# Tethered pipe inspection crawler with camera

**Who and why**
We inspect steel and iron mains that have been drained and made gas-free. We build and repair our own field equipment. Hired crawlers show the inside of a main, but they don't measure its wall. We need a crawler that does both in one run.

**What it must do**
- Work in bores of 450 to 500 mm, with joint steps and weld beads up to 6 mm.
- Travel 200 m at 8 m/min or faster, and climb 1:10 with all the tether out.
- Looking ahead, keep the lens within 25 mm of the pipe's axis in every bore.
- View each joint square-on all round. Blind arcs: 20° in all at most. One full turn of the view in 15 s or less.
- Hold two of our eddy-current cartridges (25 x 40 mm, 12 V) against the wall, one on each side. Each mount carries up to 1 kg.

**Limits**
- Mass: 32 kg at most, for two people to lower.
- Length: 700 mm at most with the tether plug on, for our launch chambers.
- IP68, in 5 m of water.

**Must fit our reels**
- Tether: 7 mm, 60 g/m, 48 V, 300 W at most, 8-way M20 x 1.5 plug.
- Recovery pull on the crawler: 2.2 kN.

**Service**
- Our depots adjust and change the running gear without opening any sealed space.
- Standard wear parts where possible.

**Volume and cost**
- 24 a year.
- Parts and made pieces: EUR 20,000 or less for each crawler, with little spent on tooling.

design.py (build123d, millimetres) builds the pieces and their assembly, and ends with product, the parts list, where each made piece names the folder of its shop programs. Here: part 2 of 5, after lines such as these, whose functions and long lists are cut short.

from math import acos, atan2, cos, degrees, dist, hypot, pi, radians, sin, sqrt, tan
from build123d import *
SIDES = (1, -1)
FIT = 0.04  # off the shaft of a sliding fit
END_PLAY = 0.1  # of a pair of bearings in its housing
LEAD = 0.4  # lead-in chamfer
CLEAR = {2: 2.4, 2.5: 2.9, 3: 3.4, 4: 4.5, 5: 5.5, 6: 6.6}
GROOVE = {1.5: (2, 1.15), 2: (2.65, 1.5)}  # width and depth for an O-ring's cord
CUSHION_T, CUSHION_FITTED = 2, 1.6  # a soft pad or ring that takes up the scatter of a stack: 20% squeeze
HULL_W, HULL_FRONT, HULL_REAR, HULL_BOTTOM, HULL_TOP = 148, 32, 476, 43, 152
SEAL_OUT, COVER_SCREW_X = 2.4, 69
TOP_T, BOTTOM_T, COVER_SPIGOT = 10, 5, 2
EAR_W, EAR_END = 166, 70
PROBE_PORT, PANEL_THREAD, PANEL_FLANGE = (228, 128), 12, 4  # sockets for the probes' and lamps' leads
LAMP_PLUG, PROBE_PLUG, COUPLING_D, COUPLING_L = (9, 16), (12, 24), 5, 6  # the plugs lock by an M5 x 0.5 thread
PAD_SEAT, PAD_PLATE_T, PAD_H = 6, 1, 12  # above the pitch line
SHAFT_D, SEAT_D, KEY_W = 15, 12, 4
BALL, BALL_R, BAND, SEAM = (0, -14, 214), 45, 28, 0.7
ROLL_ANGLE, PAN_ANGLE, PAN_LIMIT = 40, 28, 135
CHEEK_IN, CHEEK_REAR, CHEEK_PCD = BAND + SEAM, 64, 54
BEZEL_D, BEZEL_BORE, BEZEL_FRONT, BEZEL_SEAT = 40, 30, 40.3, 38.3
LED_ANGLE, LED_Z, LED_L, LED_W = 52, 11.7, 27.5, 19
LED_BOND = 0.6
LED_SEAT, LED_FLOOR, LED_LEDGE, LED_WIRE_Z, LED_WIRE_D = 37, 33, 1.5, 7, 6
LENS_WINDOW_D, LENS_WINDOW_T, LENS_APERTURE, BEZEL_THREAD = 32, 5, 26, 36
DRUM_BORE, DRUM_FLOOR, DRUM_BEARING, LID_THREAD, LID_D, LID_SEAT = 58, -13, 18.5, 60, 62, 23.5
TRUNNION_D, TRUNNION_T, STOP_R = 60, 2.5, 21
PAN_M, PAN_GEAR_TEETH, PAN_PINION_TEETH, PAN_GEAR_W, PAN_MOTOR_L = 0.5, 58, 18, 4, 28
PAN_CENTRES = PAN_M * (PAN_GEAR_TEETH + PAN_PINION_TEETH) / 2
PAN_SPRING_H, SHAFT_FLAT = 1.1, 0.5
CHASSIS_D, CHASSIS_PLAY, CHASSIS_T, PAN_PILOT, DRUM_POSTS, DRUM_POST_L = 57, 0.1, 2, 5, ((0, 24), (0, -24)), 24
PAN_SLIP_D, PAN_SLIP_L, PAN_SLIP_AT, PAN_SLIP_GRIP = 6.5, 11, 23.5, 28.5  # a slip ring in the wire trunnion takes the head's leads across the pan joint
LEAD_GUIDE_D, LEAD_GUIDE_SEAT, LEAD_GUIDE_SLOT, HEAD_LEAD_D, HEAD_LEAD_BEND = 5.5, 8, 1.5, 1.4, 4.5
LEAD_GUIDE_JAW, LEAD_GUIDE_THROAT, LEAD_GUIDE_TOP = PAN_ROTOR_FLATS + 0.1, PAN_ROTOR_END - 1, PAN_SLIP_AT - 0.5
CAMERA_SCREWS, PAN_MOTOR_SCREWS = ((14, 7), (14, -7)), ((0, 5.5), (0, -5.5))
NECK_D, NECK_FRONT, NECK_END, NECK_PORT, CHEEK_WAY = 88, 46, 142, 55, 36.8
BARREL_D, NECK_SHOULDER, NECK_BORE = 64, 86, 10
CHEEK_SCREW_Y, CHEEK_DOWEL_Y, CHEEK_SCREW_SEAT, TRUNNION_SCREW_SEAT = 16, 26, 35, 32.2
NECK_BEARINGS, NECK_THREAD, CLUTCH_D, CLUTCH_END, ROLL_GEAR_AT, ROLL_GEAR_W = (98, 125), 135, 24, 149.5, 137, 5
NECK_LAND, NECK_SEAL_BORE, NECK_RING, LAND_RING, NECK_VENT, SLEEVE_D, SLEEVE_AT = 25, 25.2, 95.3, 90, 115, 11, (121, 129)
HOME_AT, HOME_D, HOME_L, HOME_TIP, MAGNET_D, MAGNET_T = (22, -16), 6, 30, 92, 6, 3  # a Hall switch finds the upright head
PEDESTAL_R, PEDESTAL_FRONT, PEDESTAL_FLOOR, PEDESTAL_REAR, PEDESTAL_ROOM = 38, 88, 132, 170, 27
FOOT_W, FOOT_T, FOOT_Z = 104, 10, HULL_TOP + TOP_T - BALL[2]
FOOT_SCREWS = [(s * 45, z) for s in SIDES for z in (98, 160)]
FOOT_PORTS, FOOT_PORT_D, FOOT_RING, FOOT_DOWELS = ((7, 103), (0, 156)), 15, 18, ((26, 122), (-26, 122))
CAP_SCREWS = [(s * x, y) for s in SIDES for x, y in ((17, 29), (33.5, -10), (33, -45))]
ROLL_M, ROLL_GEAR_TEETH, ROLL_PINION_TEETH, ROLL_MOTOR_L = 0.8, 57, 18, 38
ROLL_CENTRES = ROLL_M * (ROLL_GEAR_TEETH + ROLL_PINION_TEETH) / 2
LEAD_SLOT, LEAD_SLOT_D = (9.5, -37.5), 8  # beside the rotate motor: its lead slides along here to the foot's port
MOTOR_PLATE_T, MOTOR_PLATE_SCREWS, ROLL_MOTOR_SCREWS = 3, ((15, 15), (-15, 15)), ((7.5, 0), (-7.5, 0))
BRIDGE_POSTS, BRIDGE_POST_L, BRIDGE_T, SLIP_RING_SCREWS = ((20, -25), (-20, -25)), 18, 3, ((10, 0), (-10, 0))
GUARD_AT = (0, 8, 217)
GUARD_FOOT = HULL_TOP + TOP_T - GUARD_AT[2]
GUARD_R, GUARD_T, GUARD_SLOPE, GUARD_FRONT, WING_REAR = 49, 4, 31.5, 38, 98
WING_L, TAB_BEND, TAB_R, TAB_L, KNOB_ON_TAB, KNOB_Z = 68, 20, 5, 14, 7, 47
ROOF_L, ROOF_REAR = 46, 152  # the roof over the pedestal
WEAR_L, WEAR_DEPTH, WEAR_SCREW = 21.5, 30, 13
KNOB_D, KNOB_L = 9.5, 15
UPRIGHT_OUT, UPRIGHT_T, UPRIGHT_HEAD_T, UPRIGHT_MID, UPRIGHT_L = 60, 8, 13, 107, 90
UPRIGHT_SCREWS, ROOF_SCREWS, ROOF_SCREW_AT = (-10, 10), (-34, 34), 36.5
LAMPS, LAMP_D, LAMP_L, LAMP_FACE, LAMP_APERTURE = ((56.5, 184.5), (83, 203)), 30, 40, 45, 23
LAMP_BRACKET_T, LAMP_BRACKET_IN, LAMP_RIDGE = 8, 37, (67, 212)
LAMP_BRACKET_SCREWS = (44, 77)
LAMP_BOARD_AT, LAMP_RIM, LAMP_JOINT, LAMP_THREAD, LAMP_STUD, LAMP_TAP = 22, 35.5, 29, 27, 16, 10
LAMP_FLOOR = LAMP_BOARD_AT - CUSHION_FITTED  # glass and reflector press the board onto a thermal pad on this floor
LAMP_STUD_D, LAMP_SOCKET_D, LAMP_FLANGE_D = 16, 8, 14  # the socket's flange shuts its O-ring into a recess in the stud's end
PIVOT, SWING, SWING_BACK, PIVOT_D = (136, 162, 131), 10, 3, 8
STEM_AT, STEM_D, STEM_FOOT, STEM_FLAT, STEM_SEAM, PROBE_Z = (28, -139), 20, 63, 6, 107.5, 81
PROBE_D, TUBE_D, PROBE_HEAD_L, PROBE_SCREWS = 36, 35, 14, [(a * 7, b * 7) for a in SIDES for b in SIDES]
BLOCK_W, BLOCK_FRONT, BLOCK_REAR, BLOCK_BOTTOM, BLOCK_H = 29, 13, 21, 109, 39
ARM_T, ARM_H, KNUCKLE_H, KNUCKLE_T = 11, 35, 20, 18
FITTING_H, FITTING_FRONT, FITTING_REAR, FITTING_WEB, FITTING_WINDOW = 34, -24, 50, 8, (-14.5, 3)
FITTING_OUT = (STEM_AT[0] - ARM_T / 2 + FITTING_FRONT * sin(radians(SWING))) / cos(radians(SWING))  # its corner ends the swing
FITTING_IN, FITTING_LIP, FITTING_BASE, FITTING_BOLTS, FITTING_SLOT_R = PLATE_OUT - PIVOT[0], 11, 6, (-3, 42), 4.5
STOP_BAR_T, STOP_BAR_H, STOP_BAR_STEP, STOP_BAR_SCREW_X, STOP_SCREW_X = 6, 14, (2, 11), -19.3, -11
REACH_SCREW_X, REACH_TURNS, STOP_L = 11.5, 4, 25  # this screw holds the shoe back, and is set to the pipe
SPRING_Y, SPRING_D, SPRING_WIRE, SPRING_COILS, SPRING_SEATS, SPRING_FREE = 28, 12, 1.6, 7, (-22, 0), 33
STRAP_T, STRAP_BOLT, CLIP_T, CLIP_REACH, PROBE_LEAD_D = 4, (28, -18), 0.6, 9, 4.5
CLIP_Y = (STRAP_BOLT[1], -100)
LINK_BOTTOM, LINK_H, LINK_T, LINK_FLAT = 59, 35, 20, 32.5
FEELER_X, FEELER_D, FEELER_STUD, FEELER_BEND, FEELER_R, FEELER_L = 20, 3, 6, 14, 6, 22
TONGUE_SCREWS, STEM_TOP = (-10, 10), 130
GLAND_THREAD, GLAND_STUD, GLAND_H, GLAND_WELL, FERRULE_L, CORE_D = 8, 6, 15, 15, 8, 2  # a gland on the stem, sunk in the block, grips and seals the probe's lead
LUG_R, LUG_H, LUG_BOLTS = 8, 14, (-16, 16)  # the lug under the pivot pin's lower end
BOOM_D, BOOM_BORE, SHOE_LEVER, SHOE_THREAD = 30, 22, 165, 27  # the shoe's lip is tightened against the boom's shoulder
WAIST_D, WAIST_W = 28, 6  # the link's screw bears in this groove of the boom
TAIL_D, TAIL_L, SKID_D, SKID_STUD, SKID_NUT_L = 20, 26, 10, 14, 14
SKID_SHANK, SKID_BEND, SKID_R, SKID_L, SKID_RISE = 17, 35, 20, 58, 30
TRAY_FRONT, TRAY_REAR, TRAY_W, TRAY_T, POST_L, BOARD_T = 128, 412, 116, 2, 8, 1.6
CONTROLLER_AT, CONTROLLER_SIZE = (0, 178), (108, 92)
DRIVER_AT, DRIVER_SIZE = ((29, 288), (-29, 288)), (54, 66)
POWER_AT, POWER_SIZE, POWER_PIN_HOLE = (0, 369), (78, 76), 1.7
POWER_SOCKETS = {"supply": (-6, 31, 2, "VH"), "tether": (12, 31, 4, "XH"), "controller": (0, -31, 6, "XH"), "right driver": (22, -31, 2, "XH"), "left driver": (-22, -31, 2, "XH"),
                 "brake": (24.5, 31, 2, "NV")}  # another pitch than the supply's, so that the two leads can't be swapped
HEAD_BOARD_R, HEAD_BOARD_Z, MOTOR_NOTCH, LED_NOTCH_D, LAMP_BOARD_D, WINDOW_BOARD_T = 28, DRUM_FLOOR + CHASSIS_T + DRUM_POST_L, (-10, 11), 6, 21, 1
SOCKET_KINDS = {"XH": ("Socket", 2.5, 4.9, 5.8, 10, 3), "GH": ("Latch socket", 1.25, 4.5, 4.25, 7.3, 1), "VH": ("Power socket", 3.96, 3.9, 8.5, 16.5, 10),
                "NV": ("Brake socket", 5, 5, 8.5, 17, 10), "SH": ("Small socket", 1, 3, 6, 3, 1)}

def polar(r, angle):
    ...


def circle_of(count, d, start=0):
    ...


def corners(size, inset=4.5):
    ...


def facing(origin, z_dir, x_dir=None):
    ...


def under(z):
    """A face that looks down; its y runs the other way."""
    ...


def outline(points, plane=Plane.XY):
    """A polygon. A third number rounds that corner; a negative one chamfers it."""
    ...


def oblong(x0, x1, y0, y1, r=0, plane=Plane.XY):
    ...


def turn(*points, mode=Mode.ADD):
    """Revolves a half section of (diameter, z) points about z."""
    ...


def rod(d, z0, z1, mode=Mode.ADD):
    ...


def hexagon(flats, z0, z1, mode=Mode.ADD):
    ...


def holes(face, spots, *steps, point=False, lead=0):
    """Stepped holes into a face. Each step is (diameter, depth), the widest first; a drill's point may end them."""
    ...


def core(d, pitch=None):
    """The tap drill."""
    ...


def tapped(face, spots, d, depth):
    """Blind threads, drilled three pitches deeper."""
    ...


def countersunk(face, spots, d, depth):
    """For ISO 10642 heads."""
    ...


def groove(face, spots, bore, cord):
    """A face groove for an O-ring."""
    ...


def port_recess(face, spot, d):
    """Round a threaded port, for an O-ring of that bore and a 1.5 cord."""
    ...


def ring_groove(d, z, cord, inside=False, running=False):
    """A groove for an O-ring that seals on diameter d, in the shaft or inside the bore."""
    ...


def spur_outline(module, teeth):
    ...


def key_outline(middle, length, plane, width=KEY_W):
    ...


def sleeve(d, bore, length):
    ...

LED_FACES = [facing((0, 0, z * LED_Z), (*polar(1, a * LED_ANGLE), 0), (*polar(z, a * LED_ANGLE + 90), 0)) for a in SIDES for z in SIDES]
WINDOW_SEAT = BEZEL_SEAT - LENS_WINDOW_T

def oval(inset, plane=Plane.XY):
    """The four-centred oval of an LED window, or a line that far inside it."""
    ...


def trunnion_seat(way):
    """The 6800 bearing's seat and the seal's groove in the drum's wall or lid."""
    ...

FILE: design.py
def make_drum():
    with BuildPart() as drum:
        Sphere(BALL_R, rotation=(0, 0, 180))
        rod(3 * BALL_R, -BAND, BAND, Mode.INTERSECT)
        turn((0, -DRUM_BEARING), (32, -DRUM_BEARING), (32, DRUM_FLOOR), (CHASSIS_D, DRUM_FLOOR), (CHASSIS_D, DRUM_FLOOR + CHASSIS_T), (DRUM_BORE, DRUM_FLOOR + CHASSIS_T + 1),
             (DRUM_BORE, DRUM_BEARING - 0.5), (LID_THREAD + 0.2, DRUM_BEARING - 0.5), (LID_THREAD + 0.2, DRUM_BEARING + 0.8), (LID_THREAD, DRUM_BEARING + 0.8), (LID_THREAD, LID_SEAT),
             (LID_D, LID_SEAT), (LID_D, BAND - 0.5), (LID_D + 1, BAND), (0, BAND), mode=Mode.SUBTRACT)
        trunnion_seat(-1)
        floor = Plane.XY.offset(DRUM_FLOOR)
        holes(floor, [(-PAN_CENTRES, 0)], (13, DRUM_BEARING + DRUM_FLOOR))
        tapped(floor, DRUM_POSTS, 2.5, 6)
        holes(Plane.YZ.offset(BALL_R), [(0, 0)], (BEZEL_D, BALL_R - BEZEL_SEAT), (BEZEL_THREAD, BALL_R - WINDOW_SEAT - 1.2), (BEZEL_THREAD - 0.75, BALL_R - WINDOW_SEAT), (LENS_APERTURE, BALL_R - 24))
        groove(Plane.YZ.offset(WINDOW_SEAT), [(0, 0)], 28, 1.5)
        for face in LED_FACES:
            extrude(oval(-LED_BOND, face.offset(LED_SEAT)), 10, mode=Mode.SUBTRACT)
            extrude(oval(LED_LEDGE, face.offset(LED_FLOOR)), 10, mode=Mode.SUBTRACT)
            holes(face.offset(LED_FLOOR), [(0, LED_WIRE_Z - LED_Z)], (LED_WIRE_D, 6))
        with BuildSketch(Plane.XY.offset(-BAND)):  # the stop pin's track
            with BuildLine(mode=Mode.PRIVATE) as way:
                CenterArc((0, 0), STOP_R, -PAN_LIMIT, 2 * PAN_LIMIT)
            SlotArc(way.edge(), 3.2)
        extrude(amount=2.5, mode=Mode.SUBTRACT)
    return drum.part


def make_drum_lid():
    with BuildPart() as lid:
        turn((0, DRUM_BEARING), (LID_THREAD, DRUM_BEARING, -0.5), (LID_THREAD, LID_SEAT - 1.3), (LID_THREAD - 1.2, LID_SEAT - 1.3), (LID_THREAD - 1.2, LID_SEAT),
             (LID_D - FIT, LID_SEAT), (LID_D - FIT, BAND), (0, BAND))
        ring_groove(LID_D, BAND - 2.3, 1.5)
        trunnion_seat(1)
        holes(Plane.XY.offset(BAND), circle_of(2, 44), (4, 3), point=True)
    return lid.part


def make_lens_bezel():
    """z is the distance from the ball's centre."""
    end = WINDOW_SEAT + 1.4
    with BuildPart() as bezel:
        turn((LENS_WINDOW_D + 0.2, end), (BEZEL_THREAD, end, -0.5), (BEZEL_THREAD, BEZEL_SEAT - 1.1), (BEZEL_THREAD - 1.1, BEZEL_SEAT - 1.1), (BEZEL_THREAD - 1.1, BEZEL_SEAT),
             (BEZEL_D - 0.3, BEZEL_SEAT), (BEZEL_D - 0.3, BEZEL_FRONT), (BEZEL_BORE, BEZEL_FRONT, -1), (BEZEL_BORE, BEZEL_SEAT), (LENS_WINDOW_D + 0.2, BEZEL_SEAT))
        holes(Plane.XY.offset(BEZEL_FRONT), circle_of(2, 36), (2, 1.1))
    return bezel.part


def flush_oval(*insets):
    """Flush with the ball, and hollow inside a second line; z is the distance from the pan axis."""
    with BuildPart() as piece:
        for inset, mode in zip(insets, (Mode.ADD, Mode.SUBTRACT)):
            extrude(oval(inset, Plane.XY.offset(LED_SEAT)), 10, mode=mode)
        with Locations((0, -LED_Z, 0)):
            Sphere(BALL_R, mode=Mode.INTERSECT)
    return piece.part


def make_led_window():
    return flush_oval(0)


def make_chassis():
    """Carries the camera and the pan motor. Its rim and the motor's pilot set the pan gears' centres."""
    with BuildPart() as chassis:
        turn((0, 0), (CHASSIS_D - CHASSIS_PLAY, 0, -0.3), (CHASSIS_D - CHASSIS_PLAY, CHASSIS_T), (0, CHASSIS_T))
        top = Plane.XY.offset(CHASSIS_T)
        for spots, d in (([(0, 0)], 21.5), ([(-PAN_CENTRES, 0)], PAN_PILOT + 0.02), (DRUM_POSTS, CLEAR[2.5])):
            holes(top, spots, (d, CHASSIS_T))
        countersunk(under(0), [*CAMERA_SCREWS, *((x - PAN_CENTRES, y) for x, y in PAN_MOTOR_SCREWS)], 2, CHASSIS_T)
    return chassis.part


def make_lead_guide():
    """Stands in the head board. Its two prongs drive the pan slip ring's rotor by the flats, and the rotor's leads leave through the slot below."""
    seat, top, jaw = LEAD_GUIDE_SEAT + 0.08, HEAD_BOARD_Z + BOARD_T, LEAD_GUIDE_JAW / 2
    with BuildPart() as guide:
        turn((0, HEAD_BOARD_Z - 4), (10, HEAD_BOARD_Z - 4), (10, HEAD_BOARD_Z), (seat, HEAD_BOARD_Z), (seat, top, -0.3), (LEAD_GUIDE_D, top), (LEAD_GUIDE_D, LEAD_GUIDE_TOP, -0.3), (0, LEAD_GUIDE_TOP))
        with BuildSketch(Plane.XZ):
            SlotCenterPoint((0, LEAD_GUIDE_TOP), (0, top + LEAD_GUIDE_SLOT), LEAD_GUIDE_SLOT)
            half = [(jaw, LEAD_GUIDE_THROAT, 0.8), (jaw, LEAD_GUIDE_TOP - LEAD), (jaw + LEAD, LEAD_GUIDE_TOP)]
            add(outline(half + [(-x, *rest) for x, *rest in half[::-1]]))
        extrude(amount=LEAD_GUIDE_D, both=True, mode=Mode.SUBTRACT)
    return guide.part


def spur_gear(module, teeth, width, bore):
    with BuildPart() as gear:
        extrude(spur_outline(module, teeth), width)
        holes(Plane.XY.offset(width), [(0, 0)], (bore, width), lead=0.3)
    return gear.part


def pinion_on_flat(module, teeth, width, shaft):
    """Its bore is a D, for the flat on the motor's shaft."""
    bore, pilot = shaft + 0.03, shaft - 2 * SHAFT_FLAT
    with BuildPart() as gear:
        extrude(spur_outline(module, teeth), width)
        holes(Plane.XY.offset(width), [(0, 0)], (pilot, width), lead=SHAFT_FLAT + 0.3)
        with BuildSketch():
            Circle(bore / 2)
            add(oblong(bore / 2 - SHAFT_FLAT, bore, -bore, bore), mode=Mode.SUBTRACT)
        extrude(amount=width, mode=Mode.SUBTRACT)
    return gear.part


def make_pan_gear():
    return spur_gear(PAN_M, PAN_GEAR_TEETH, PAN_GEAR_W, 10.03)


def make_pan_pinion():
    return pinion_on_flat(PAN_M, PAN_PINION_TEETH, PAN_GEAR_W + 0.4, 3)


def make_roll_gear():
    return spur_gear(ROLL_M, ROLL_GEAR_TEETH, ROLL_GEAR_W, CLUTCH_D + 0.03)


def make_roll_pinion():
    return pinion_on_flat(ROLL_M, ROLL_PINION_TEETH, ROLL_GEAR_W + 1, 4)


# ---------------------------------------------------------------- camera fork: z is the pan axis, x forward

CHEEK_SCREWS = circle_of(8, CHEEK_PCD, 225)[:7]
TRUNNION_ENDS, TRUNNION_BORES = {"gear": 9.5, "wire": 18}, {"gear": 6, "wire": 7}
TRUNNION_MOUTH = 0.6
FLOAT = 0.3  # the wire trunnion's shoulder stands that far off its bearing


def trunnion(kind):
    """Hollow. A nut holds the gear side's bearing; the other trunnion slides into its bearing once the lid is screwed home."""
    end, bore, top, shoulder = TRUNNION_ENDS[kind], TRUNNION_BORES[kind], CHEEK_IN + TRUNNION_T, DRUM_BEARING + 5 + FLOAT * (kind == "wire")
    journal = 10 - 0.02 * (kind == "wire")
    with BuildPart() as piece:
        turn((bore, end, -TRUNNION_MOUTH), (journal, end, -0.5), (journal, shoulder), (12, shoulder, -0.3), (12, CHEEK_IN), (TRUNNION_D - FIT, CHEEK_IN), (TRUNNION_D - FIT, top, -0.3), (bore, top, -0.5))
        holes(Plane.XY.offset(top), CHEEK_SCREWS, (2, TRUNNION_T))
        if kind == "gear":
            holes(Plane.XY.offset(top), [(STOP_R, 0)], (2.98, TRUNNION_T))
        else:
            ring_groove(PAN_SLIP_D, PAN_SLIP_GRIP, 1.5, inside=True)  # an O-ring grips the slip ring's housing and lets it line up with its rotor
    return piece.part


def make_gear_trunnion():
    return trunnion("gear")


def make_wire_trunnion():
    return trunnion("wire")


def make_cheek():
    with BuildPart() as cheek:
        with BuildSketch():
            with BuildLine():
                Polyline((BALL_R, 0), (-CHEEK_REAR, 0), (-CHEEK_REAR, -BALL_R), (0, -BALL_R))
                RadiusArc((0, -BALL_R), (BALL_R, 0), -BALL_R)
            make_face()
        revolve(axis=Axis.X)
        split(bisect_by=Plane.XY.offset(CHEEK_IN))
        top, inside = Plane.XY.offset(BALL_R), under(CHEEK_IN)
        holes(top, CHEEK_SCREWS, (4.2, BALL_R - TRUNNION_SCREW_SEAT), (CLEAR[2], BALL_R))
        holes(top, [(-NECK_PORT, s * CHEEK_SCREW_Y) for s in SIDES], (7.5, BALL_R - CHEEK_SCREW_SEAT), (CLEAR[4], BALL_R))
        # The trunnion's seat and the wires' way to the neck
        holes(inside, [(0, 0)], (TRUNNION_D, TRUNNION_T), (16, 12))
        groove(inside.offset(-TRUNNION_T), [(0, 0)], 19, 1.5)
        holes(inside, [(-NECK_PORT, 0)], (8, 11))
        groove(inside, [(-NECK_PORT, 0)], 10, 1.5)
        holes(inside, [(-NECK_PORT, s * CHEEK_DOWEL_Y) for s in SIDES], (3.02, 3.5), (2.8, 4.2), point=True)
        holes(facing((-CHEEK_REAR, 0, CHEEK_WAY), (-1, 0, 0)), [(0, 0)], (8, 7), (core(8, 1), CHEEK_REAR - 5))
    return cheek.part


# ---------------------------------------------------------------- neck and pedestal: z runs back from the ball's centre

MAGNET_AT = (HOME_AT[1], -HOME_AT[0])  # on the neck: it faces the switch when the pan axis stands upright


def make_neck():
    """The fork's bridge and its hollow shaft; x is the pan axis."""
    with BuildPart() as neck:
        turn((0, NECK_FRONT), (NECK_D, NECK_FRONT, -1), (NECK_D, CHEEK_REAR, -1), (BARREL_D, CHEEK_REAR), (BARREL_D, NECK_SHOULDER, -0.5),
             (20, NECK_SHOULDER), (20, NECK_END, -0.7), (0, NECK_END))
        ring_groove(20, LAND_RING, 1.5)
        holes(Plane.XY.offset(NECK_SHOULDER), [MAGNET_AT], (MAGNET_D + 0.1, MAGNET_T))
        extrude(oblong(-CHEEK_IN, CHEEK_IN, -NECK_D, NECK_D), NECK_END, mode=Mode.INTERSECT)
        holes(Plane.XY.offset(NECK_END), [(0, 0)], (13.5, NECK_END - SLEEVE_AT[1]), (SLEEVE_D, NECK_END - SLEEVE_AT[0]), (NECK_BORE, NECK_END - NECK_PORT + 3), point=True, lead=LEAD)
        holes(Plane.XZ.offset(10), [(0, NECK_VENT)], (2, 10))  # lets the purge gas past the slip ring into the head
        for s in SIDES:
            flat = facing((s * CHEEK_IN, 0, NECK_PORT), (s, 0, 0), (0, 1, 0))
            holes(flat, [(0, 0)], (7.5, CHEEK_IN))
            tapped(flat, [(a * CHEEK_SCREW_Y, 0) for a in SIDES], 4, 9)
            holes(flat, [(a * CHEEK_DOWEL_Y, 0) for a in SIDES], (2.98, 5), (2.8, 6), point=True)
    return neck.part


def make_neck_sleeve():
    """The hardened and ground land of the lip seal, clamped between the neck's face and its front bearing."""
    with BuildPart() as land:
        turn((20.02, NECK_SHOULDER, -0.6), (NECK_LAND, NECK_SHOULDER), (NECK_LAND, NECK_BEARINGS[0], -0.8), (20.02, NECK_BEARINGS[0]))
        ring_groove(NECK_SEAL_BORE, NECK_RING, 1.5, running=True)
    return land.part


def arch(r, bottom, corner, plane=Plane.XY):
    """Round about the neck, and straight below."""
    with BuildSketch(plane) as shape:
        Circle(r)
        add(outline([(r, 0), (-r, 0), (-r, bottom, corner), (r, bottom, corner)]))
    return shape.sketch


ROOM_BOTTOM, ROOM_CORNER = -ROLL_CENTRES - 12, 10


def make_pedestal():
    x = FOOT_W / 2
    with BuildPart() as pedestal:
        with BuildSketch(Plane.XY.offset(PEDESTAL_FRONT)):
            Circle(PEDESTAL_R)
            half = [(x, FOOT_Z), (x, FOOT_Z + FOOT_T), (PEDESTAL_R, FOOT_Z + FOOT_T), (PEDESTAL_R, 0)]
            add(outline(half + [(-a, b) for a, b in half[::-1]]))
        extrude(amount=PEDESTAL_REAR - PEDESTAL_FRONT)
        extrude(arch(PEDESTAL_ROOM, ROOM_BOTTOM, ROOM_CORNER, Plane.XY.offset(PEDESTAL_FLOOR)), PEDESTAL_REAR - PEDESTAL_FLOOR, mode=Mode.SUBTRACT)
        floor = Plane.XY.offset(PEDESTAL_FLOOR)
        holes(floor, [(0, 0)], (32, PEDESTAL_FLOOR - NECK_BEARINGS[0] + END_PLAY), lead=LEAD)
        holes(under(PEDESTAL_FRONT), [(0, 0)], (35, 5), lead=LEAD)
        holes(under(PEDESTAL_FRONT + 5), [(0, 0)], (NECK_SEAL_BORE, 6), lead=0.6)
        holes(floor, [(0, -ROLL_CENTRES)], (21, ROLL_MOTOR_L + 1.5))
        holes(floor, [LEAD_SLOT], (LEAD_SLOT_D, PEDESTAL_FLOOR - FOOT_PORTS[0][1] + 4), point=True)
        holes(floor, [HOME_AT], (HOME_D + 0.2, PEDESTAL_FLOOR - HOME_TIP), point=True)
        tapped(floor, [*MOTOR_PLATE_SCREWS, *BRIDGE_POSTS], 3, 7)
        tapped(Plane.XY.offset(PEDESTAL_REAR), CAP_SCREWS, 3, 7)
        sole = facing((0, FOOT_Z, 0), (0, -1, 0), (1, 0, 0))
        holes(sole, FOOT_SCREWS, (CLEAR[4], FOOT_T))
        holes(sole, FOOT_PORTS, (FOOT_PORT_D, 20))
        groove(sole, FOOT_PORTS, FOOT_RING, 2)
        holes(sole, FOOT_DOWELS, (3.02, 5.5), (2.8, 6.5), point=True)
        for s in SIDES:
            tapped(facing((s * x, FOOT_Z + FOOT_T / 2, GUARD_AT[1] + UPRIGHT_MID - BALL[1]), (s, 0, 0), (0, 0, 1)), [(z, 0) for z in UPRIGHT_SCREWS], 4, 9)
    return pedestal.part


def make_pedestal_cap():
    with BuildPart() as cap:
        with BuildSketch():
            Circle(PEDESTAL_R)
            add(oblong(1 - FOOT_W / 2, FOOT_W / 2 - 1, FOOT_Z + 1, 7, 3))  # shuts the space between the uprights
            fillet([corner for corner in vertices() if abs(hypot(corner.X, corner.Y) - PEDESTAL_R) < 0.01 and corner.Y > 0], 6)
        extrude(amount=4)
        extrude(arch(PEDESTAL_ROOM - 0.1, ROOM_BOTTOM + 0.1, ROOM_CORNER), -1)
        width, depth = GROOVE[2]
        with BuildSketch() as band:
            for out, mode in ((SEAL_OUT + width / 2, Mode.ADD), (SEAL_OUT - width / 2, Mode.SUBTRACT)):
                add(arch(PEDESTAL_ROOM + out, ROOM_BOTTOM - out, ROOM_CORNER + out), mode=mode)
        extrude(band.sketch, depth, mode=Mode.SUBTRACT)
        holes(Plane.XY.offset(4), CAP_SCREWS, (CLEAR[3], 4))
    return cap.part


def make_motor_plate():
    """Carries the rotate motor and keeps the rear bearing in."""
    top = Plane.XY.offset(MOTOR_PLATE_T)
    with BuildPart() as plate:
        extrude(arch(PEDESTAL_ROOM - 0.3, ROOM_BOTTOM + 0.3, ROOM_CORNER), MOTOR_PLATE_T)
        extrude(oblong(HOME_AT[0] - 2.5, PEDESTAL_R, HOME_AT[1] - 2.5, HOME_AT[1] + 2.5, 2), MOTOR_PLATE_T, mode=Mode.SUBTRACT)  # for the home switch's lead
        for spots, d in (([(0, 0)], 28.5), ([(0, -ROLL_CENTRES)], 7.2), (BRIDGE_POSTS, CLEAR[3])):
            holes(top, spots, (d, MOTOR_PLATE_T))
        countersunk(top, MOTOR_PLATE_SCREWS, 3, MOTOR_PLATE_T)
        countersunk(top, [(x, y - ROLL_CENTRES) for x, y in ROLL_MOTOR_SCREWS], 2, MOTOR_PLATE_T)
    return plate.part


def make_bridge():
    """Holds the slip ring's housing."""
    x, y = BRIDGE_POSTS[0]
    top = Plane.XY.offset(BRIDGE_T)
    with BuildPart() as bridge:
        extrude(outline([(x + 6.5, y - 5, 4), (14, 11, 6), (-14, 11, 6), (-x - 6.5, y - 5, 4), (-14, y - 5, 2), (-9, -13, 4), (9, -13, 4), (14, y - 5, 2)]), BRIDGE_T)
        for spots, d in (([(0, 0)], 12.8), (BRIDGE_POSTS, CLEAR[3]), (SLIP_RING_SCREWS, 2.5)):
            holes(top, spots, (d, BRIDGE_T))
    return bridge.part


def make_bearing_spacer():
    start = NECK_BEARINGS[0] + 7
    with BuildPart() as spacer:
        add(sleeve(23.5, 20.1, NECK_BEARINGS[1] - start))
        holes(Plane.XZ.offset(12), [(0, NECK_VENT - start)], (2, 4))
    return spacer.part


def make_clutch_hub():
    """Screws on the neck against the bearings; a nut and a wave washer press the gear on its flange."""
    flange = ROLL_GEAR_AT - 1.5
    with BuildPart() as clutch:
        turn((20.03, PEDESTAL_FLOOR, -0.3), (23.5, PEDESTAL_FLOOR), (23.5, flange), (32, flange), (32, ROLL_GEAR_AT), (CLUTCH_D, ROLL_GEAR_AT), (CLUTCH_D, CLUTCH_END, -0.6),
             (20, CLUTCH_END), (20, NECK_THREAD), (20.03, NECK_THREAD))
        holes(Plane.XY.offset(ROLL_GEAR_AT), circle_of(2, 28), (2, 1.5))  # for a pin spanner
    return clutch.part

# ---------------------------------------------------------------- guard and lamps

def wing_face(s, r):
    """On a wing at distance r from the arch's axis: x runs down the wing from the arch, y along that axis."""
    out = Vector(s * sin(radians(GUARD_SLOPE)), cos(radians(GUARD_SLOPE)), 0)
    return facing(out * r, out, (s * out.Y, -s * out.X, 0))


def tab_face(s):
    """On the outside of a wing's tip, from the end of its bend."""
    bend = wing_face(s, GUARD_R - TAB_R).from_local_coords((WING_L, 0, 0))
    out = Vector(s * sin(radians(GUARD_SLOPE + TAB_BEND)), cos(radians(GUARD_SLOPE + TAB_BEND)), 0)
    return facing(bend + out * (TAB_R + GUARD_T), out, (s * out.Y, -s * out.X, 0))


def knob_screw_face(s):
    """Under the tab, at the knob."""
    return facing(tab_face(s).from_local_coords((KNOB_ON_TAB, -s * KNOB_Z, -GUARD_T)), -tab_face(s).z_dir)


def arched_strip(r, length, z, tabs=False):
    """The section of a strip over the ball, with inner radius r."""
    with BuildSketch(Plane.XY.offset(z)) as strip:
        with BuildLine():
            ends = []
            for rise in (0, GUARD_T):
                CenterArc((0, 0), r + rise, 90 - GUARD_SLOPE, 2 * GUARD_SLOPE)
                for s in SIDES:
                    wing = wing_face(s, r + rise)
                    ends.append(Line(wing.origin, wing.from_local_coords((length, 0, 0))) @ 1)
                    if tabs:
                        start, end = (tab_face(s).from_local_coords((x, 0, rise - GUARD_T)) for x in (0, TAB_L))
                        TangentArc(ends[-1], start, tangent=wing.x_dir)
                        ends[-1] = Line(start, end) @ 1
            for a, b in zip(ends[:2], ends[2:]):
                Line(a, b)
        make_face()
    return strip.sketch


def make_guard():
    with BuildPart() as guard:
        extrude(arched_strip(GUARD_R, WING_L, GUARD_FRONT, tabs=True), WING_REAR - GUARD_FRONT)
        extrude(arched_strip(GUARD_R, ROOF_L, WING_REAR), ROOF_REAR - WING_REAR)
        for s in SIDES:
            wing = wing_face(s, GUARD_R + GUARD_T)
            holes(wing, [(ROOF_SCREW_AT, -s * (UPRIGHT_MID + z)) for z in ROOF_SCREWS], (CLEAR[4], GUARD_T))
            holes(wing, [(WEAR_SCREW, -s * (GUARD_FRONT + WEAR_DEPTH / 2))], (3, GUARD_T))
            countersunk(knob_screw_face(s), [(0, 0)], 4, GUARD_T)
    return guard.part


def make_wear_cap():
    with BuildPart() as cap:
        extrude(arched_strip(GUARD_R + GUARD_T, WEAR_L, GUARD_FRONT), WEAR_DEPTH)
        front = cap.faces().sort_by(Axis.Z)[0].edges().filter_by(lambda edge: hypot(edge.center().X, edge.center().Y) > GUARD_R + 1.9 * GUARD_T and edge.length > 2 * GUARD_T)
        fillet(front, 3)
        for s in SIDES:
            countersunk(wing_face(s, GUARD_R + 2 * GUARD_T), [(WEAR_SCREW, -s * (GUARD_FRONT + WEAR_DEPTH / 2))], 3, GUARD_T)
    return cap.part


def make_knob():
    shank = 8
    with BuildPart() as knob:
        rod(shank, 0, KNOB_L)
        with Locations((0, 0, KNOB_L)):
            Sphere(KNOB_D / 2)
        tapped(under(0), [(0, 0)], 4, 7.5)
    return knob.part


def make_upright():
    """Drawn on the side of +x, about its own middle."""
    x0, x1, half = UPRIGHT_OUT - UPRIGHT_HEAD_T, UPRIGHT_OUT - UPRIGHT_T, UPRIGHT_L / 2
    side = [(GUARD_FOOT, 17), (-26, 17, 8), (-14, half, 4), (40, half)]
    with BuildPart() as upright:
        extrude(outline(side + [(y, -z, *r) for y, z, *r in side[::-1]], Plane.YZ.offset(x0)), UPRIGHT_HEAD_T)
        extrude(oblong(GUARD_FOOT, 8, -half, half, 0, Plane.YZ.offset(x0)), x1 - x0, mode=Mode.SUBTRACT)
        split(bisect_by=wing_face(1, GUARD_R), keep=Keep.BOTTOM)
        holes(Plane.YZ.offset(UPRIGHT_OUT), [(GUARD_FOOT + FOOT_T / 2, z) for z in UPRIGHT_SCREWS], (CLEAR[4], UPRIGHT_T))
        tapped(wing_face(1, GUARD_R), [(ROOF_SCREW_AT, z) for z in ROOF_SCREWS], 4, 7)
    return upright.part


def make_lamp_bracket():
    """Drawn in the front view; its inner edge clears the turning fork."""
    foot, (x0, z0), (x1, z1) = HULL_TOP + TOP_T, *LAMPS
    with BuildPart() as bracket:
        extrude(outline([(LAMP_BRACKET_IN, foot), (EAR_W / 2, foot), (EAR_W / 2, z1 - 17, 6), (x1 + 13, z1 - 8, 8), (x1 + 8, z1 + 11, 9), (LAMP_RIDGE[0] + 6, z1 + 11, 5),
                         (LAMP_RIDGE[0] + 3, LAMP_RIDGE[1] - 4, 2), (*LAMP_RIDGE, 1), (x0 - 11, z0 + 16, 5), (LAMP_BRACKET_IN, z0 - 2, 8)]), LAMP_BRACKET_T)
        holes(Plane.XY.offset(LAMP_BRACKET_T), LAMPS, (LAMP_STUD_D + 0.2, LAMP_BRACKET_T))
        tapped(facing((0, foot, LAMP_BRACKET_T / 2), (0, -1, 0), (1, 0, 0)), [(x, 0) for x in LAMP_BRACKET_SCREWS], 4, 8)
    return bracket.part


def make_lamp_body():
    """z runs forward from the bracket."""
    with BuildPart() as body:
        turn((LAMP_SOCKET_D, -LAMP_STUD), (LAMP_STUD_D, -LAMP_STUD, -0.9), (LAMP_STUD_D, 0), (LAMP_D, 0, -1.5), (LAMP_D, LAMP_JOINT), (LAMP_THREAD - 1.5, LAMP_JOINT), (LAMP_THREAD - 1.5, LAMP_JOINT + 1.5),
             (LAMP_THREAD, LAMP_JOINT + 1.5), (LAMP_THREAD, LAMP_RIM, -0.6), (LAMP_BOARD_D + 0.4, LAMP_RIM, -0.3), (LAMP_BOARD_D + 0.4, LAMP_FLOOR),
             (core(LAMP_SOCKET_D), LAMP_FLOOR), (core(LAMP_SOCKET_D), LAMP_TAP - LAMP_STUD), (LAMP_SOCKET_D, LAMP_TAP - LAMP_STUD))
        port_recess(under(-LAMP_STUD), (0, 0), LAMP_SOCKET_D)
    return body.part


def make_lamp_bezel():
    lip = LAMP_L - 1.2
    with BuildPart() as bezel:
        turn((LAMP_THREAD, LAMP_JOINT), (LAMP_D, LAMP_JOINT, -0.3), (LAMP_D, LAMP_L, -0.8), (LAMP_APERTURE, LAMP_L, -LEAD), (LAMP_APERTURE, lip), (25.3, lip),
             (25.3, LAMP_RIM + 1.3), (LAMP_THREAD + 0.2, LAMP_RIM + 1.3), (LAMP_THREAD + 0.2, LAMP_RIM - 0.2), (LAMP_THREAD, LAMP_RIM - 0.2))
    return bezel.part


# ---------------------------------------------------------------- outriggers: from the pivot, x outward

TONGUE_Y = STEM_AT[1] + BLOCK_REAR - 4.5


def make_fitting():
    """A brass frame on the track plate, and the upper bearing of the pivot pin."""
    z, slot, web, base = FITTING_H / 2, KNUCKLE_H / 2 + 0.1, FITTING_FRONT + FITTING_WEB, FITTING_IN + FITTING_BASE
    front, floor = Plane.XZ.offset(-FITTING_FRONT), Plane.YZ.offset(base)
    with BuildPart() as fitting:
        extrude(oblong(FITTING_IN, base, -z, z, 0, front), FITTING_FRONT - FITTING_REAR)
        extrude(oblong(base, FITTING_LIP, -z, z, 0, front), FITTING_FRONT - FITTING_LIP)
        extrude(outline([(0, -z), (FITTING_OUT, -z, -8), (FITTING_OUT, z, -8), (0, z)], front), -FITTING_WEB)
        extrude(oblong(*FITTING_WINDOW, -slot, slot, 3, front), -FITTING_WEB - FITTING_SLOT_R, mode=Mode.SUBTRACT)  # on through the slot's round corners
        extrude(outline([(web, -slot, FITTING_SLOT_R), (FITTING_REAR, -slot), (FITTING_REAR, slot), (web, slot, FITTING_SLOT_R)], floor), 40, mode=Mode.SUBTRACT)
        holes(floor, [(y, 0) for y in FITTING_BOLTS], (CLEAR[6], FITTING_BASE))
        holes(floor, [(SPRING_Y, 0)], (SPRING_D + 0.5, base - SPRING_SEATS[0]))
        holes(Plane.XY.offset(z), [(0, 0)], (PIVOT_D, FITTING_H), lead=LEAD)
        holes(front, [(REACH_SCREW_X, 0)], (4, FITTING_WEB))
        tapped(front, [(STOP_BAR_SCREW_X, 0)], 4, 7)
    return fitting.part


def make_stop_bar():
    x0, x1, y, (step, top) = FITTING_IN + 0.5, FITTING_OUT - 1.6, STOP_BAR_H / 2, STOP_BAR_STEP
    with BuildPart() as bar:
        extrude(outline([(x0, -y, 1), (x1, -y, 1), (x1, y, 1), (step, y, 2), (step, top, 1.5), (x0, top, 1)]), STOP_BAR_T)
        face = Plane.XY.offset(STOP_BAR_T)
        holes(face, [(STOP_BAR_SCREW_X, 0), (REACH_SCREW_X, 0)], (CLEAR[4], STOP_BAR_T))
        holes(face, [(STOP_SCREW_X, 0)], (4, STOP_BAR_T))
    return bar.part


def make_pivot_bracket():
    """The lower bearing of the pivot pin, level with the probe, so that a knock there doesn't bend the pin."""
    base, z = FITTING_IN + FITTING_BASE, LUG_BOLTS[1] + 7
    with BuildPart() as bracket:
        half = [(FITTING_IN, z), (base, z), (base, LUG_H / 2, 3), (0, LUG_H / 2)]
        extrude(outline(half + [(x, -y, *r) for x, y, *r in half[::-1]], Plane.XZ), LUG_R, both=True)
        rod(2 * LUG_R, -LUG_H / 2, LUG_H / 2)
        holes(Plane.XY.offset(LUG_H / 2), [(0, 0)], (PIVOT_D + 0.1, LUG_H), lead=LEAD)
        holes(Plane.YZ.offset(base), [(0, z) for z in LUG_BOLTS], (CLEAR[6], FITTING_BASE))
    return bracket.part


def make_arm():
    x0, x1, y, heel = STEM_AT[0] - ARM_T / 2, STEM_AT[0] + ARM_T / 2, KNUCKLE_T / 2, -13.2
    tail_in, tail_out, tail_end = SPRING_SEATS[1] - 4, SPRING_SEATS[1] + 6, SPRING_Y + 9
    with BuildPart() as arm:
        extrude(outline([(x0, TONGUE_Y - 4.4), (x1, TONGUE_Y - 4.4), (x1, y, 6), (x0, y)]), ARM_H / 2, both=True)
        extrude(outline([(x0, -y - 6), (x0 + 1, -y - 6), (x0 + 1, y), (tail_out, y, 5.5), (tail_out, tail_end, 2), (tail_in, tail_end, 2), (tail_in, y, 4.5),
                         (heel, y, 2), (heel, -y), (x0, -y, 4.5)]), KNUCKLE_H / 2, both=True)
        holes(Plane.XY.offset(KNUCKLE_H / 2), [(0, 0)], (PIVOT_D, KNUCKLE_H), lead=LEAD)
        for face, way in ((Plane.XY.offset(ARM_H / 2), 1), (under(-ARM_H / 2), -1)):  # one edge takes the strap, the other the lead's clips
            tapped(face, [(STRAP_BOLT[0], way * y) for y in CLIP_Y], 5, 9)
        side = Plane.YZ.offset(x1)
        holes(side, [(0, 0)], (5.5, x1 - 14), (5, x1 - 2.5))
        holes(side, [(TONGUE_Y, z) for z in TONGUE_SCREWS], (CLEAR[3], ARM_T))
        holes(facing((tail_in, SPRING_Y, 0), (-1, 0, 0)), [(0, 0)], (SPRING_D + 0.5, SPRING_SEATS[1] - tail_in))
        extrude(oblong(CLIP_Y[1] + 9, CLIP_Y[0] - 9, -12, 12, 6, side), -7, mode=Mode.SUBTRACT)
    return arm.part


def make_pivot_pin():
    """z = 0 is under its head."""
    end = LINK_BOTTOM + 2 - PIVOT[2] - FITTING_H / 2
    with BuildPart() as pin:
        turn((0, end), (PIVOT_D - FIT, end, -0.8), (PIVOT_D - FIT, 0), (12, 0), (12, 2, -0.5), (7, 2), (7, 8, -1), (0, 8))
    return pin.part


def make_strap():
    with BuildPart() as strap:
        with BuildSketch():
            SlotCenterPoint((STRAP_BOLT[0] / 2, STRAP_BOLT[1] / 2), STRAP_BOLT, 16)
        extrude(amount=STRAP_T)
        holes(Plane.XY.offset(STRAP_T), [(0, 0)], (PIVOT_D + 0.3, STRAP_T))
        holes(Plane.XY.offset(STRAP_T), [STRAP_BOLT], (CLEAR[5], STRAP_T))
    return strap.part


def make_collar():
    high = PIVOT[2] - ARM_H / 2 - STRAP_T - LINK_BOTTOM - LINK_H - 0.1
    with BuildPart() as collar:
        turn((PIVOT_D + 0.1, 0), (11, 0), (11, 5), (24, high - 4), (24, high, -LEAD), (PIVOT_D + 0.1, high))
    return collar.part


def make_lower_link():
    """z = 0 is its underside. Its end follows the probe's round, and a slot takes the bracket's lug."""
    axis, r, slot = (STEM_AT[0], PROBE_Z - LINK_BOTTOM), TUBE_D / 2, LUG_H / 2 + 0.3
    tangent = degrees(atan2(-axis[1], LINK_FLAT - axis[0]) + acos(r / dist(axis, (LINK_FLAT, 0))))
    with BuildPart() as link:
        with BuildSketch(Plane.XZ):
            add(outline([(-10, 0, 1), (LINK_FLAT, 0), tuple(Vector(*axis) + Vector(*polar(r, tangent)))[:2], (axis[0], LINK_H), (-10, LINK_H, 1)]))
            with Locations(axis):
                Circle(r)
            fillet(vertices().sort_by_distance((axis[0] - r, LINK_H, 0))[0], 8)
            add(oblong(-20, LUG_R + 3, axis[1] - slot, axis[1] + slot, 3), mode=Mode.SUBTRACT)
        extrude(amount=LINK_T / 2, both=True)
        holes(Plane.XY.offset(LINK_H), [(0, 0)], (PIVOT_D, LINK_H), lead=LEAD)
        holes(Plane.XZ.offset(LINK_T / 2), [axis], (BOOM_D, LINK_T), lead=LEAD)
        holes(under(0), [(axis[0], 0)], (8, 1), (4, axis[1]))  # the screw's head stays clear
        holes(under(0), [(FEELER_X, 0)], (FEELER_D + 0.1, FEELER_STUD), point=True)
    return link.part


def feeler():
    """A length of polyurethane cord, which bends aside under a knock."""
    with BuildPart() as cord:
        with BuildLine(Plane.XZ) as way:
            top = Line((0, FEELER_STUD), (0, -3))
            bend = JernArc(top @ 1, top % 1, FEELER_R, -FEELER_BEND)
            Line(bend @ 1, bend @ 1 + (bend % 1) * FEELER_L)
        with BuildSketch(Plane.XY.offset(FEELER_STUD)):
            Circle(FEELER_D / 2)
        sweep(path=way.line)
    return cord.part


def make_end_block():
    """About the stem's axis; z = 0 is its underside."""
    x, tongue = BLOCK_W / 2, TONGUE_Y - STEM_AT[1]
    with BuildPart() as block:
        extrude(outline([(-x, -BLOCK_FRONT, -4.5), (x, -BLOCK_FRONT, -4.5), (x, BLOCK_REAR, -1), (-x, BLOCK_REAR, -1)]), BLOCK_H)
        extrude(oblong(-ARM_T / 2 - 0.03, ARM_T / 2 + 0.03, tongue - 4.5, BLOCK_REAR), BLOCK_H, mode=Mode.SUBTRACT)
        holes(under(0), [(0, 0)], (STEM_D, STEM_TOP - BLOCK_BOTTOM), (GLAND_WELL, BLOCK_H), lead=LEAD)
        side = Plane.YZ.offset(x)
        holes(side, [(tongue, PIVOT[2] - BLOCK_BOTTOM + z) for z in TONGUE_SCREWS], (6, 3.5), (CLEAR[3], x), (3, BLOCK_W))
        holes(side, [(0, 12)], (4, x))
        holes(side, [(0, STEM_TOP - BLOCK_BOTTOM + 2)], (2.5, x))  # drains the gland's well
    return block.part


def make_stem():
    """z = 0 is the probe's axis; the probe lies against the flat at the back."""
    foot, top, r = STEM_FOOT - PROBE_Z, STEM_TOP - PROBE_Z, STEM_D / 2
    with BuildPart() as stem:
        turn((0, foot), (STEM_D - FIT, foot, -2), (STEM_D - FIT, top, -0.6), (0, top))
        add(ring(STEM_D - 0.6, STEM_D, STEM_SEAM - PROBE_Z, STEM_SEAM - PROBE_Z - 0.6), mode=Mode.SUBTRACT)
        extrude(oblong(STEM_FLAT, r, foot, PROBE_D / 2 + 0.2, 0, Plane.YZ), r, both=True, mode=Mode.SUBTRACT)
        extrude(outline([(-r, foot), (-r + 9, foot), (-r, foot + 9)], Plane.YZ), r, both=True, mode=Mode.SUBTRACT)
        holes(Plane.XZ.offset(r), PROBE_SCREWS, (6, r - 5), (CLEAR[3], STEM_D))
        holes(Plane.XY.offset(top), [(0, 0)], (GLAND_THREAD, GLAND_STUD + 2), (core(GLAND_THREAD), top + 2), point=True)  # the probe's lead
        holes(facing((0, STEM_FLAT, 0), (0, 1, 0)), [(0, 0)], (8, STEM_FLAT + 2))
    return stem.part


PROBE_L = -STEM_AT[1] - STEM_FLAT - LINK_T / 2
PROBE_THREAD, PROBE_THREAD_L, SENSOR_D, SENSOR_L, SHOE_LIP_D, SHOE_CONE = 30, 7, 25, 40, 31, 17.5
# Each joint of the probe, from its mouth: a lead-in that opens wider than the O-ring (ISO 3601-2), the ring on its land, then the thread
RING_LEAD, RING_LEAD_ANGLE, RING_LEAD_R, RING_GAP = 1.5, 18, 1, 0.3
PROBE_RING, PROBE_LAND = RING_LEAD + GROOVE[1.5][0] / 2, RING_LEAD + GROOVE[1.5][0]
PROBE_SPIGOT = PROBE_LAND + PROBE_THREAD_L
SENSOR_AT = SHOE_LEVER - STEM_AT[1] - STEM_FLAT
BOOM_END = SENSOR_AT - SENSOR_L / 2
SHOE_AT = BOOM_END - PROBE_SPIGOT
SHOE_L = PROBE_SPIGOT + SENSOR_L + TAIL_L
SHOE_FLOOR = PROBE_SPIGOT + SENSOR_L + CUSHION_FITTED  # an O-ring on it holds the sensor against the boom's end
WAIST_AT = PROBE_L + (LINK_T - WAIST_W) / 2


def sealed_mouth(thread_d, z):
    """The half section of a probe joint's bore, from its thread out to its mouth at z."""
    land = thread_d + RING_GAP
    return (thread_d, z + PROBE_LAND), (land, z + PROBE_LAND), (land, z + RING_LEAD, RING_LEAD_R), (land + 2 * RING_LEAD * tan(radians(RING_LEAD_ANGLE)), z)


def make_probe_head():
    """z runs back from the stem's flat."""
    end = PROBE_HEAD_L + PROBE_SPIGOT
    with BuildPart() as head:
        turn((8, 0), (PROBE_D, 0, -0.6), (PROBE_D, PROBE_HEAD_L), (PROBE_THREAD, PROBE_HEAD_L), (PROBE_THREAD, end, -0.6), (8, end))
        ring_groove(PROBE_THREAD + RING_GAP, PROBE_HEAD_L + PROBE_RING, 1.5)
        tapped(under(0), PROBE_SCREWS, 3, 7)
        groove(under(0), [(0, 0)], 10, 1.5)
    return head.part


def make_probe_tube():
    """Behind the lower link it runs on as a boom, which carries the shoe."""
    seat, relief = PROBE_HEAD_L + PROBE_SPIGOT + 2, PROBE_THREAD + RING_GAP
    with BuildPart() as tube:
        turn((TUBE_D, PROBE_HEAD_L), (TUBE_D, PROBE_L, -0.5), (BOOM_D - FIT, PROBE_L), (BOOM_D - FIT, SHOE_AT), (SHOE_THREAD, SHOE_AT), (SHOE_THREAD, BOOM_END, -0.6),
             (BOOM_BORE, BOOM_END), (BOOM_BORE, PROBE_L - 8), (25, PROBE_L - 8), (25, seat), (relief, seat), (relief, seat - 2),
             (PROBE_THREAD, seat - 2), *sealed_mouth(PROBE_THREAD, PROBE_HEAD_L))
        ring_groove(SHOE_THREAD + RING_GAP, SHOE_AT + PROBE_RING, 1.5)
        turn((WAIST_D, WAIST_AT), (TUBE_D, WAIST_AT), (TUBE_D, WAIST_AT + WAIST_W), (WAIST_D, WAIST_AT + WAIST_W), mode=Mode.SUBTRACT)
    return tube.part


def make_sensor_shoe():
    """Plastic, so that the coils see the wall through it. Its front cone rides over joints, and its tail takes the skid; z = 0 is its mouth."""
    relief, tail = SHOE_THREAD + RING_GAP, PROBE_SPIGOT + SENSOR_L
    with BuildPart() as shoe:
        turn((SHOE_LIP_D, 0), (TUBE_D, SHOE_CONE), (TUBE_D, tail), (TAIL_D, SHOE_L), (0, SHOE_L), (0, SHOE_FLOOR), (SENSOR_D, SHOE_FLOOR),
             (SENSOR_D, PROBE_SPIGOT + 2), (relief, PROBE_SPIGOT + 2), (relief, PROBE_SPIGOT), (SHOE_THREAD, PROBE_SPIGOT), *sealed_mouth(SHOE_THREAD, 0))
        tapped(Plane.XY.offset(SHOE_L), [(0, 0)], SKID_D, SKID_STUD + 2.5)
    return shoe.part


def make_tail_skid():
    """A rod that is bent toward +x; z = 0 is the shoe's tail."""
    with BuildPart() as skid:
        with BuildLine(Plane.XZ) as way:
            shank = Line((0, -SKID_STUD), (0, SKID_SHANK))
            bend = JernArc(shank @ 1, shank % 1, SKID_R, -SKID_BEND)
            Line(bend @ 1, bend @ 1 + (bend % 1) * SKID_L)
        with BuildSketch(Plane.XY.offset(-SKID_STUD)):
            Circle(SKID_D / 2)
        sweep(path=way.line)
        chamfer(skid.faces().filter_by(GeomType.PLANE).edges(), 1)
    return skid.part


def make_skid_nut():
    """Locks the skid once it points at the pipe's axis, and carries the shoe's cone on down to it."""
    with BuildPart() as cone:
        turn((SKID_D, 0), (TAIL_D, 0), (TAIL_D, 5), (SKID_D + 1, SKID_NUT_L), (SKID_D, SKID_NUT_L))
        holes(Plane.YZ.offset(TAIL_D / 2), [(0, 2.5)], (3, 2.5), point=True)  # for a hook spanner
    return cone.part


def make_arm_spring():
    with BuildPart() as spring:
        length = SPRING_SEATS[1] - SPRING_SEATS[0]
        rod(SPRING_D, 0, length)
        rod(SPRING_D - 2 * SPRING_WIRE, 0, length, Mode.SUBTRACT)
    return spring.part


# ---------------------------------------------------------------- boards

def square_board(size):
    with BuildPart() as board:
        extrude(oblong(-size[0] / 2, size[0] / 2, -size[1] / 2, size[1] / 2, 2), BOARD_T)
        holes(Plane.XY.offset(BOARD_T), corners(size), (3.2, BOARD_T))
    return board.part


def make_controller_board():
    return square_board(CONTROLLER_SIZE)


def make_driver_board():
    return square_board(DRIVER_SIZE)


def make_power_board():
    pins = [(x + s * SOCKET_KINDS[kind][1] / 2, y) for x, y, _, kind in POWER_SOCKETS.values() if kind in ("VH", "NV") for s in SIDES]
    with BuildPart() as board:
        add(square_board(POWER_SIZE))
        holes(Plane.XY.offset(BOARD_T), pins, (POWER_PIN_HOLE, BOARD_T))
    return board.part


def make_head_board():
    with BuildPart() as board:
        rod(2 * HEAD_BOARD_R, 0, BOARD_T)
        extrude(oblong(-40, MOTOR_NOTCH[0], -MOTOR_NOTCH[1], MOTOR_NOTCH[1], 4), BOARD_T, mode=Mode.SUBTRACT)
        holes(Plane.XY.offset(BOARD_T), [polar(HEAD_BOARD_R, s * LED_ANGLE) for s in SIDES], (LED_NOTCH_D, BOARD_T))  # the windows' leads come up here
        holes(Plane.XY.offset(BOARD_T), [(0, 0)], (LEAD_GUIDE_SEAT, BOARD_T))
        holes(Plane.XY.offset(BOARD_T), DRUM_POSTS, (2.7, BOARD_T))
    return board.part


def make_lamp_board():
    with BuildPart() as board:
        rod(LAMP_BOARD_D, 0, BOARD_T)
    return board.part


def make_window_board():
    with BuildPart() as board:
        extrude(oval(LED_LEDGE + 0.3), WINDOW_BOARD_T)
    return board.part


# ---------------------------------------------------------------- standard parts

HEADS = {2: (3.8, 1.5), 2.5: (4.5, 2), 3: (5.5, 2.5), 4: (7, 3), 5: (8.5, 4), 6: (10, 5)}  # ISO 4762: head and key
BUTTONS = {3: (5.7, 2), 4: (7.6, 2.5), 5: (9.5, 3), 6: (10.5, 4)}  # ISO 7380


def cap_screw(d, length):
    head, key = HEADS[d]
    with BuildPart() as screw:
        turn((0, -length), (d, -length, -0.1 * d), (d, 0), (head, 0), (head, d, -0.09 * d), (0, d))
        hexagon(key, 0.45 * d, d, Mode.SUBTRACT)
    return screw.part


def button_screw(d, length):
    head, key = BUTTONS[d]
    with BuildPart() as screw:
        turn((0, -length), (d, -length, -0.1 * d), (d, 0), (head, 0), (head, 0.08 * d), (0.88 * head, 0.26 * d), (0.68 * head, 0.44 * d), (1.25 * key, 0.55 * d), (0, 0.55 * d))
        hexagon(key, 0.15 * d, d, Mode.SUBTRACT)
    return screw.part


def sunk_screw(d, length):
    with BuildPart() as screw:
        turn((0, -length), (d, -length, -0.1 * d), (d, -0.62 * d), (2.24 * d, 0), (0, 0))
        hexagon(0.65 * d, -0.4 * d, 0, Mode.SUBTRACT)
    return screw.part


def set_screw(d, length):
    with BuildPart() as screw:
        turn((0, -length), (d, -length, -0.11 * d), (d, 0), (0, 0))
        hexagon(d / 2, -0.39 * length, 0, Mode.SUBTRACT)
    return screw.part


def nut(d, flats, high, collar=0):
    with BuildPart() as piece:
        hexagon(flats, 0, high)
        turn((0, 0), (flats, 0), (1.2 * flats, 0.08 * flats), (1.2 * flats, high - 0.08 * flats), (flats, high), (0, high), mode=Mode.INTERSECT)
        if collar:
            turn((0, high), (0.94 * flats, high), (0.94 * flats, high + collar, -0.7), (0, high + collar))
        rod(d, 0, high + collar, Mode.SUBTRACT)
    return piece.part


def ring(bore, d, z1, z0=0):
    with BuildPart() as piece:
        rod(d, z0, z1)
        if bore:
            rod(bore, z0, z1, Mode.SUBTRACT)
    return piece.part


def dowel(d, length):
    with BuildPart() as pin:
        turn((0, 0), (d, 0, -0.1 * d), (d, length, -0.1 * d), (0, length))
    return pin.part


BEARINGS = {"6900": (10, 13.8, 22, 6), "6000": (10, 15.1, 26, 8), "6002": (15, 20.4, 32, 9), "6804": (20, 23.8, 32, 7), "6800": (10, 12.9, 19, 5)}


def inner_ring(name):
    bore, land, _, width = BEARINGS[name]
    return ring(bore, land, width)


def outer_ring(name):
    _, land, d, width = BEARINGS[name]
    with BuildPart() as piece:
        turn((land + 0.1, 0.3), (d - land + BEARINGS[name][0], 0.3), (d - land + BEARINGS[name][0], 0), (d, 0), (d, width),
             (d - land + BEARINGS[name][0], width), (d - land + BEARINGS[name][0], width - 0.3), (land + 0.1, width - 0.3))
    return piece.part


def o_ring(bore, cord):
    with BuildPart() as piece:
        Torus((bore + cord) / 2, cord / 2)
    return piece.part


def cord_ring(line):
    """A 2 mm O-ring as it lies in a cover's groove."""
    way = line.face().outer_wire()
    with BuildPart() as piece:
        with BuildSketch(Plane(way @ 0, z_dir=way % 0)):
            Circle(1)
        sweep(path=way)
    return piece.part


def lip_seal(bore, seat, width):
    """Its lip and open side, at z = 0, face the water."""
    d = seat + 0.2
    with BuildPart() as seal:
        turn((bore, 0.8), (bore + 1.6, 0), (bore + 2.4, 0), (bore + 2.4, width - 1.5), (d - 2.4, width - 1.5), (d - 2.4, 0), (d, 0), (d, width), (bore + 0.6, width), (bore, width - 1))
    return seal.part


def rivet():
    grip = 2 * PAD_PLATE_T
    with BuildPart() as piece:
        turn((0, 1.2), (2, 0.9), (3.5, 0), (2, 0), (2, -grip), (3.5, -grip), (2, -grip - 0.9), (0, -grip - 1.2))
    return piece.part


def key(length, width=KEY_W):
    with BuildPart() as piece:
        extrude(key_outline(0, length, Plane.XY, width), width)
    return piece.part


def lead_clip():
    """A P-clip about its screw, drawn shut on the lead; the loop lies toward -x."""
    with BuildPart() as clip:
        extrude(oblong(-CLIP_REACH, 5, -5, 5), CLIP_T)
        add(Plane.XZ.location * Pos(-CLIP_REACH, PROBE_LEAD_D / 2 + CLIP_T + 0.1) * ring(PROBE_LEAD_D - 0.3, PROBE_LEAD_D + 2 * CLIP_T + 0.1, 5, -5))
        rod(CLEAR[5], 0, CLIP_T, Mode.SUBTRACT)
    return clip.part


def disc_spring():
    """DIN 2093 B20, pressed from 1.35 high."""
    with BuildPart() as spring:
        turn((10.2, 0), (11.6, 0), (20, PAN_SPRING_H - 0.8), (20, PAN_SPRING_H), (18.6, PAN_SPRING_H), (10.2, 0.8))
    return spring.part


def hex_post(d, flats, length):
    with BuildPart() as post:
        hexagon(flats, 0, length)
        rod(d, -2 * d - 1, 0)
        holes(Plane.XY.offset(length), [(0, 0)], (d, 8))
    return post.part


def panel_socket(thread_d, flange_d):
    """Sealed, for a screw-locked plug; z = 0 is under its flange."""
    with BuildPart() as piece:
        turn((0, -7), (thread_d, -7, -0.5), (thread_d, 0), (flange_d, 0), (flange_d, PANEL_FLANGE, -0.5), (COUPLING_D, PANEL_FLANGE),
             (COUPLING_D, PANEL_FLANGE - COUPLING_L - 1), (0, PANEL_FLANGE - COUPLING_L - 1))
        for s in SIDES:  # the spanner's flats stop short of the seat
            extrude(oblong(-flange_d, flange_d, s * (flange_d / 2 - 0.5), s * flange_d, 0, Plane.XY.offset(1.2)), PANEL_FLANGE, dir=(0, 0, 1), mode=Mode.SUBTRACT)
    return piece.part


def lead_plug(d, length):
    """With its bend guard; z = 0 is its socket's seat."""
    end = PANEL_FLANGE + length
    with BuildPart() as piece:
        turn((0, PANEL_FLANGE - COUPLING_L), (COUPLING_D, PANEL_FLANGE - COUPLING_L), (COUPLING_D, PANEL_FLANGE), (d, PANEL_FLANGE, -0.5), (d, end - 5), (d - 3.5, end), (0, end))
    return piece.part


def cable_bush(bore, d, length):
    """Rubber, larger than its hole; z = 0 is under its flange."""
    with BuildPart() as piece:
        turn((bore, -length), (d + 0.6, -length), (d + 0.6, 0), (d + 3, 0), (d + 3, 1.5, 0.7), (bore, 1.5, 0.7))
    return piece.part


def cable_gland():
    """As tightened on the lead; z = 0 is its seat."""
    with BuildPart() as gland:
        turn((0, -GLAND_STUD), (GLAND_THREAD, -GLAND_STUD, -0.5), (GLAND_THREAD, 0), (10, 0), (10, GLAND_H, 2), (0, GLAND_H))
        hexagon(11, 0, 3)
        hexagon(11, 6, 12)
        rod(PROBE_LEAD_D, -GLAND_STUD, GLAND_H, Mode.SUBTRACT)
    return gland.part


def purge_valve():
    with BuildPart() as piece:
        turn((0, -6), (8, -6, -0.5), (8, 0), (5.6, 0), (5.6, 6), (8.6, 7.5), (8.6, 10, 1.5), (0, 10))
        hexagon(11, 0, 3.5)
    return piece.part


def relief_valve():
    with BuildPart() as piece:
        turn((0, -6), (8, -6, -0.5), (8, 0), (10, 0), (10, 9, -1), (0, 9))
        hexagon(12, 0, 4)
    return piece.part


def grease_nipple():
    """DIN 3405 M6, for a needle nozzle, which passes between hull and track."""
    with BuildPart() as piece:
        rod(6, -6, 0)
        hexagon(7, 0, 3)
        holes(Plane.XY.offset(3), [(0, 0)], (2, 2), lead=1.5)
    return piece.part


def eye_bolt():
    """DIN 580 M10."""
    with BuildPart() as eye:
        turn((0, -17), (10, -17, -1), (10, 0), (25, 0), (25, 4), (14, 9), (0, 9))
        with Locations((0, 0, 22.5)):
            Torus(17.5, 5, rotation=(90, 0, 0))
    return eye.part
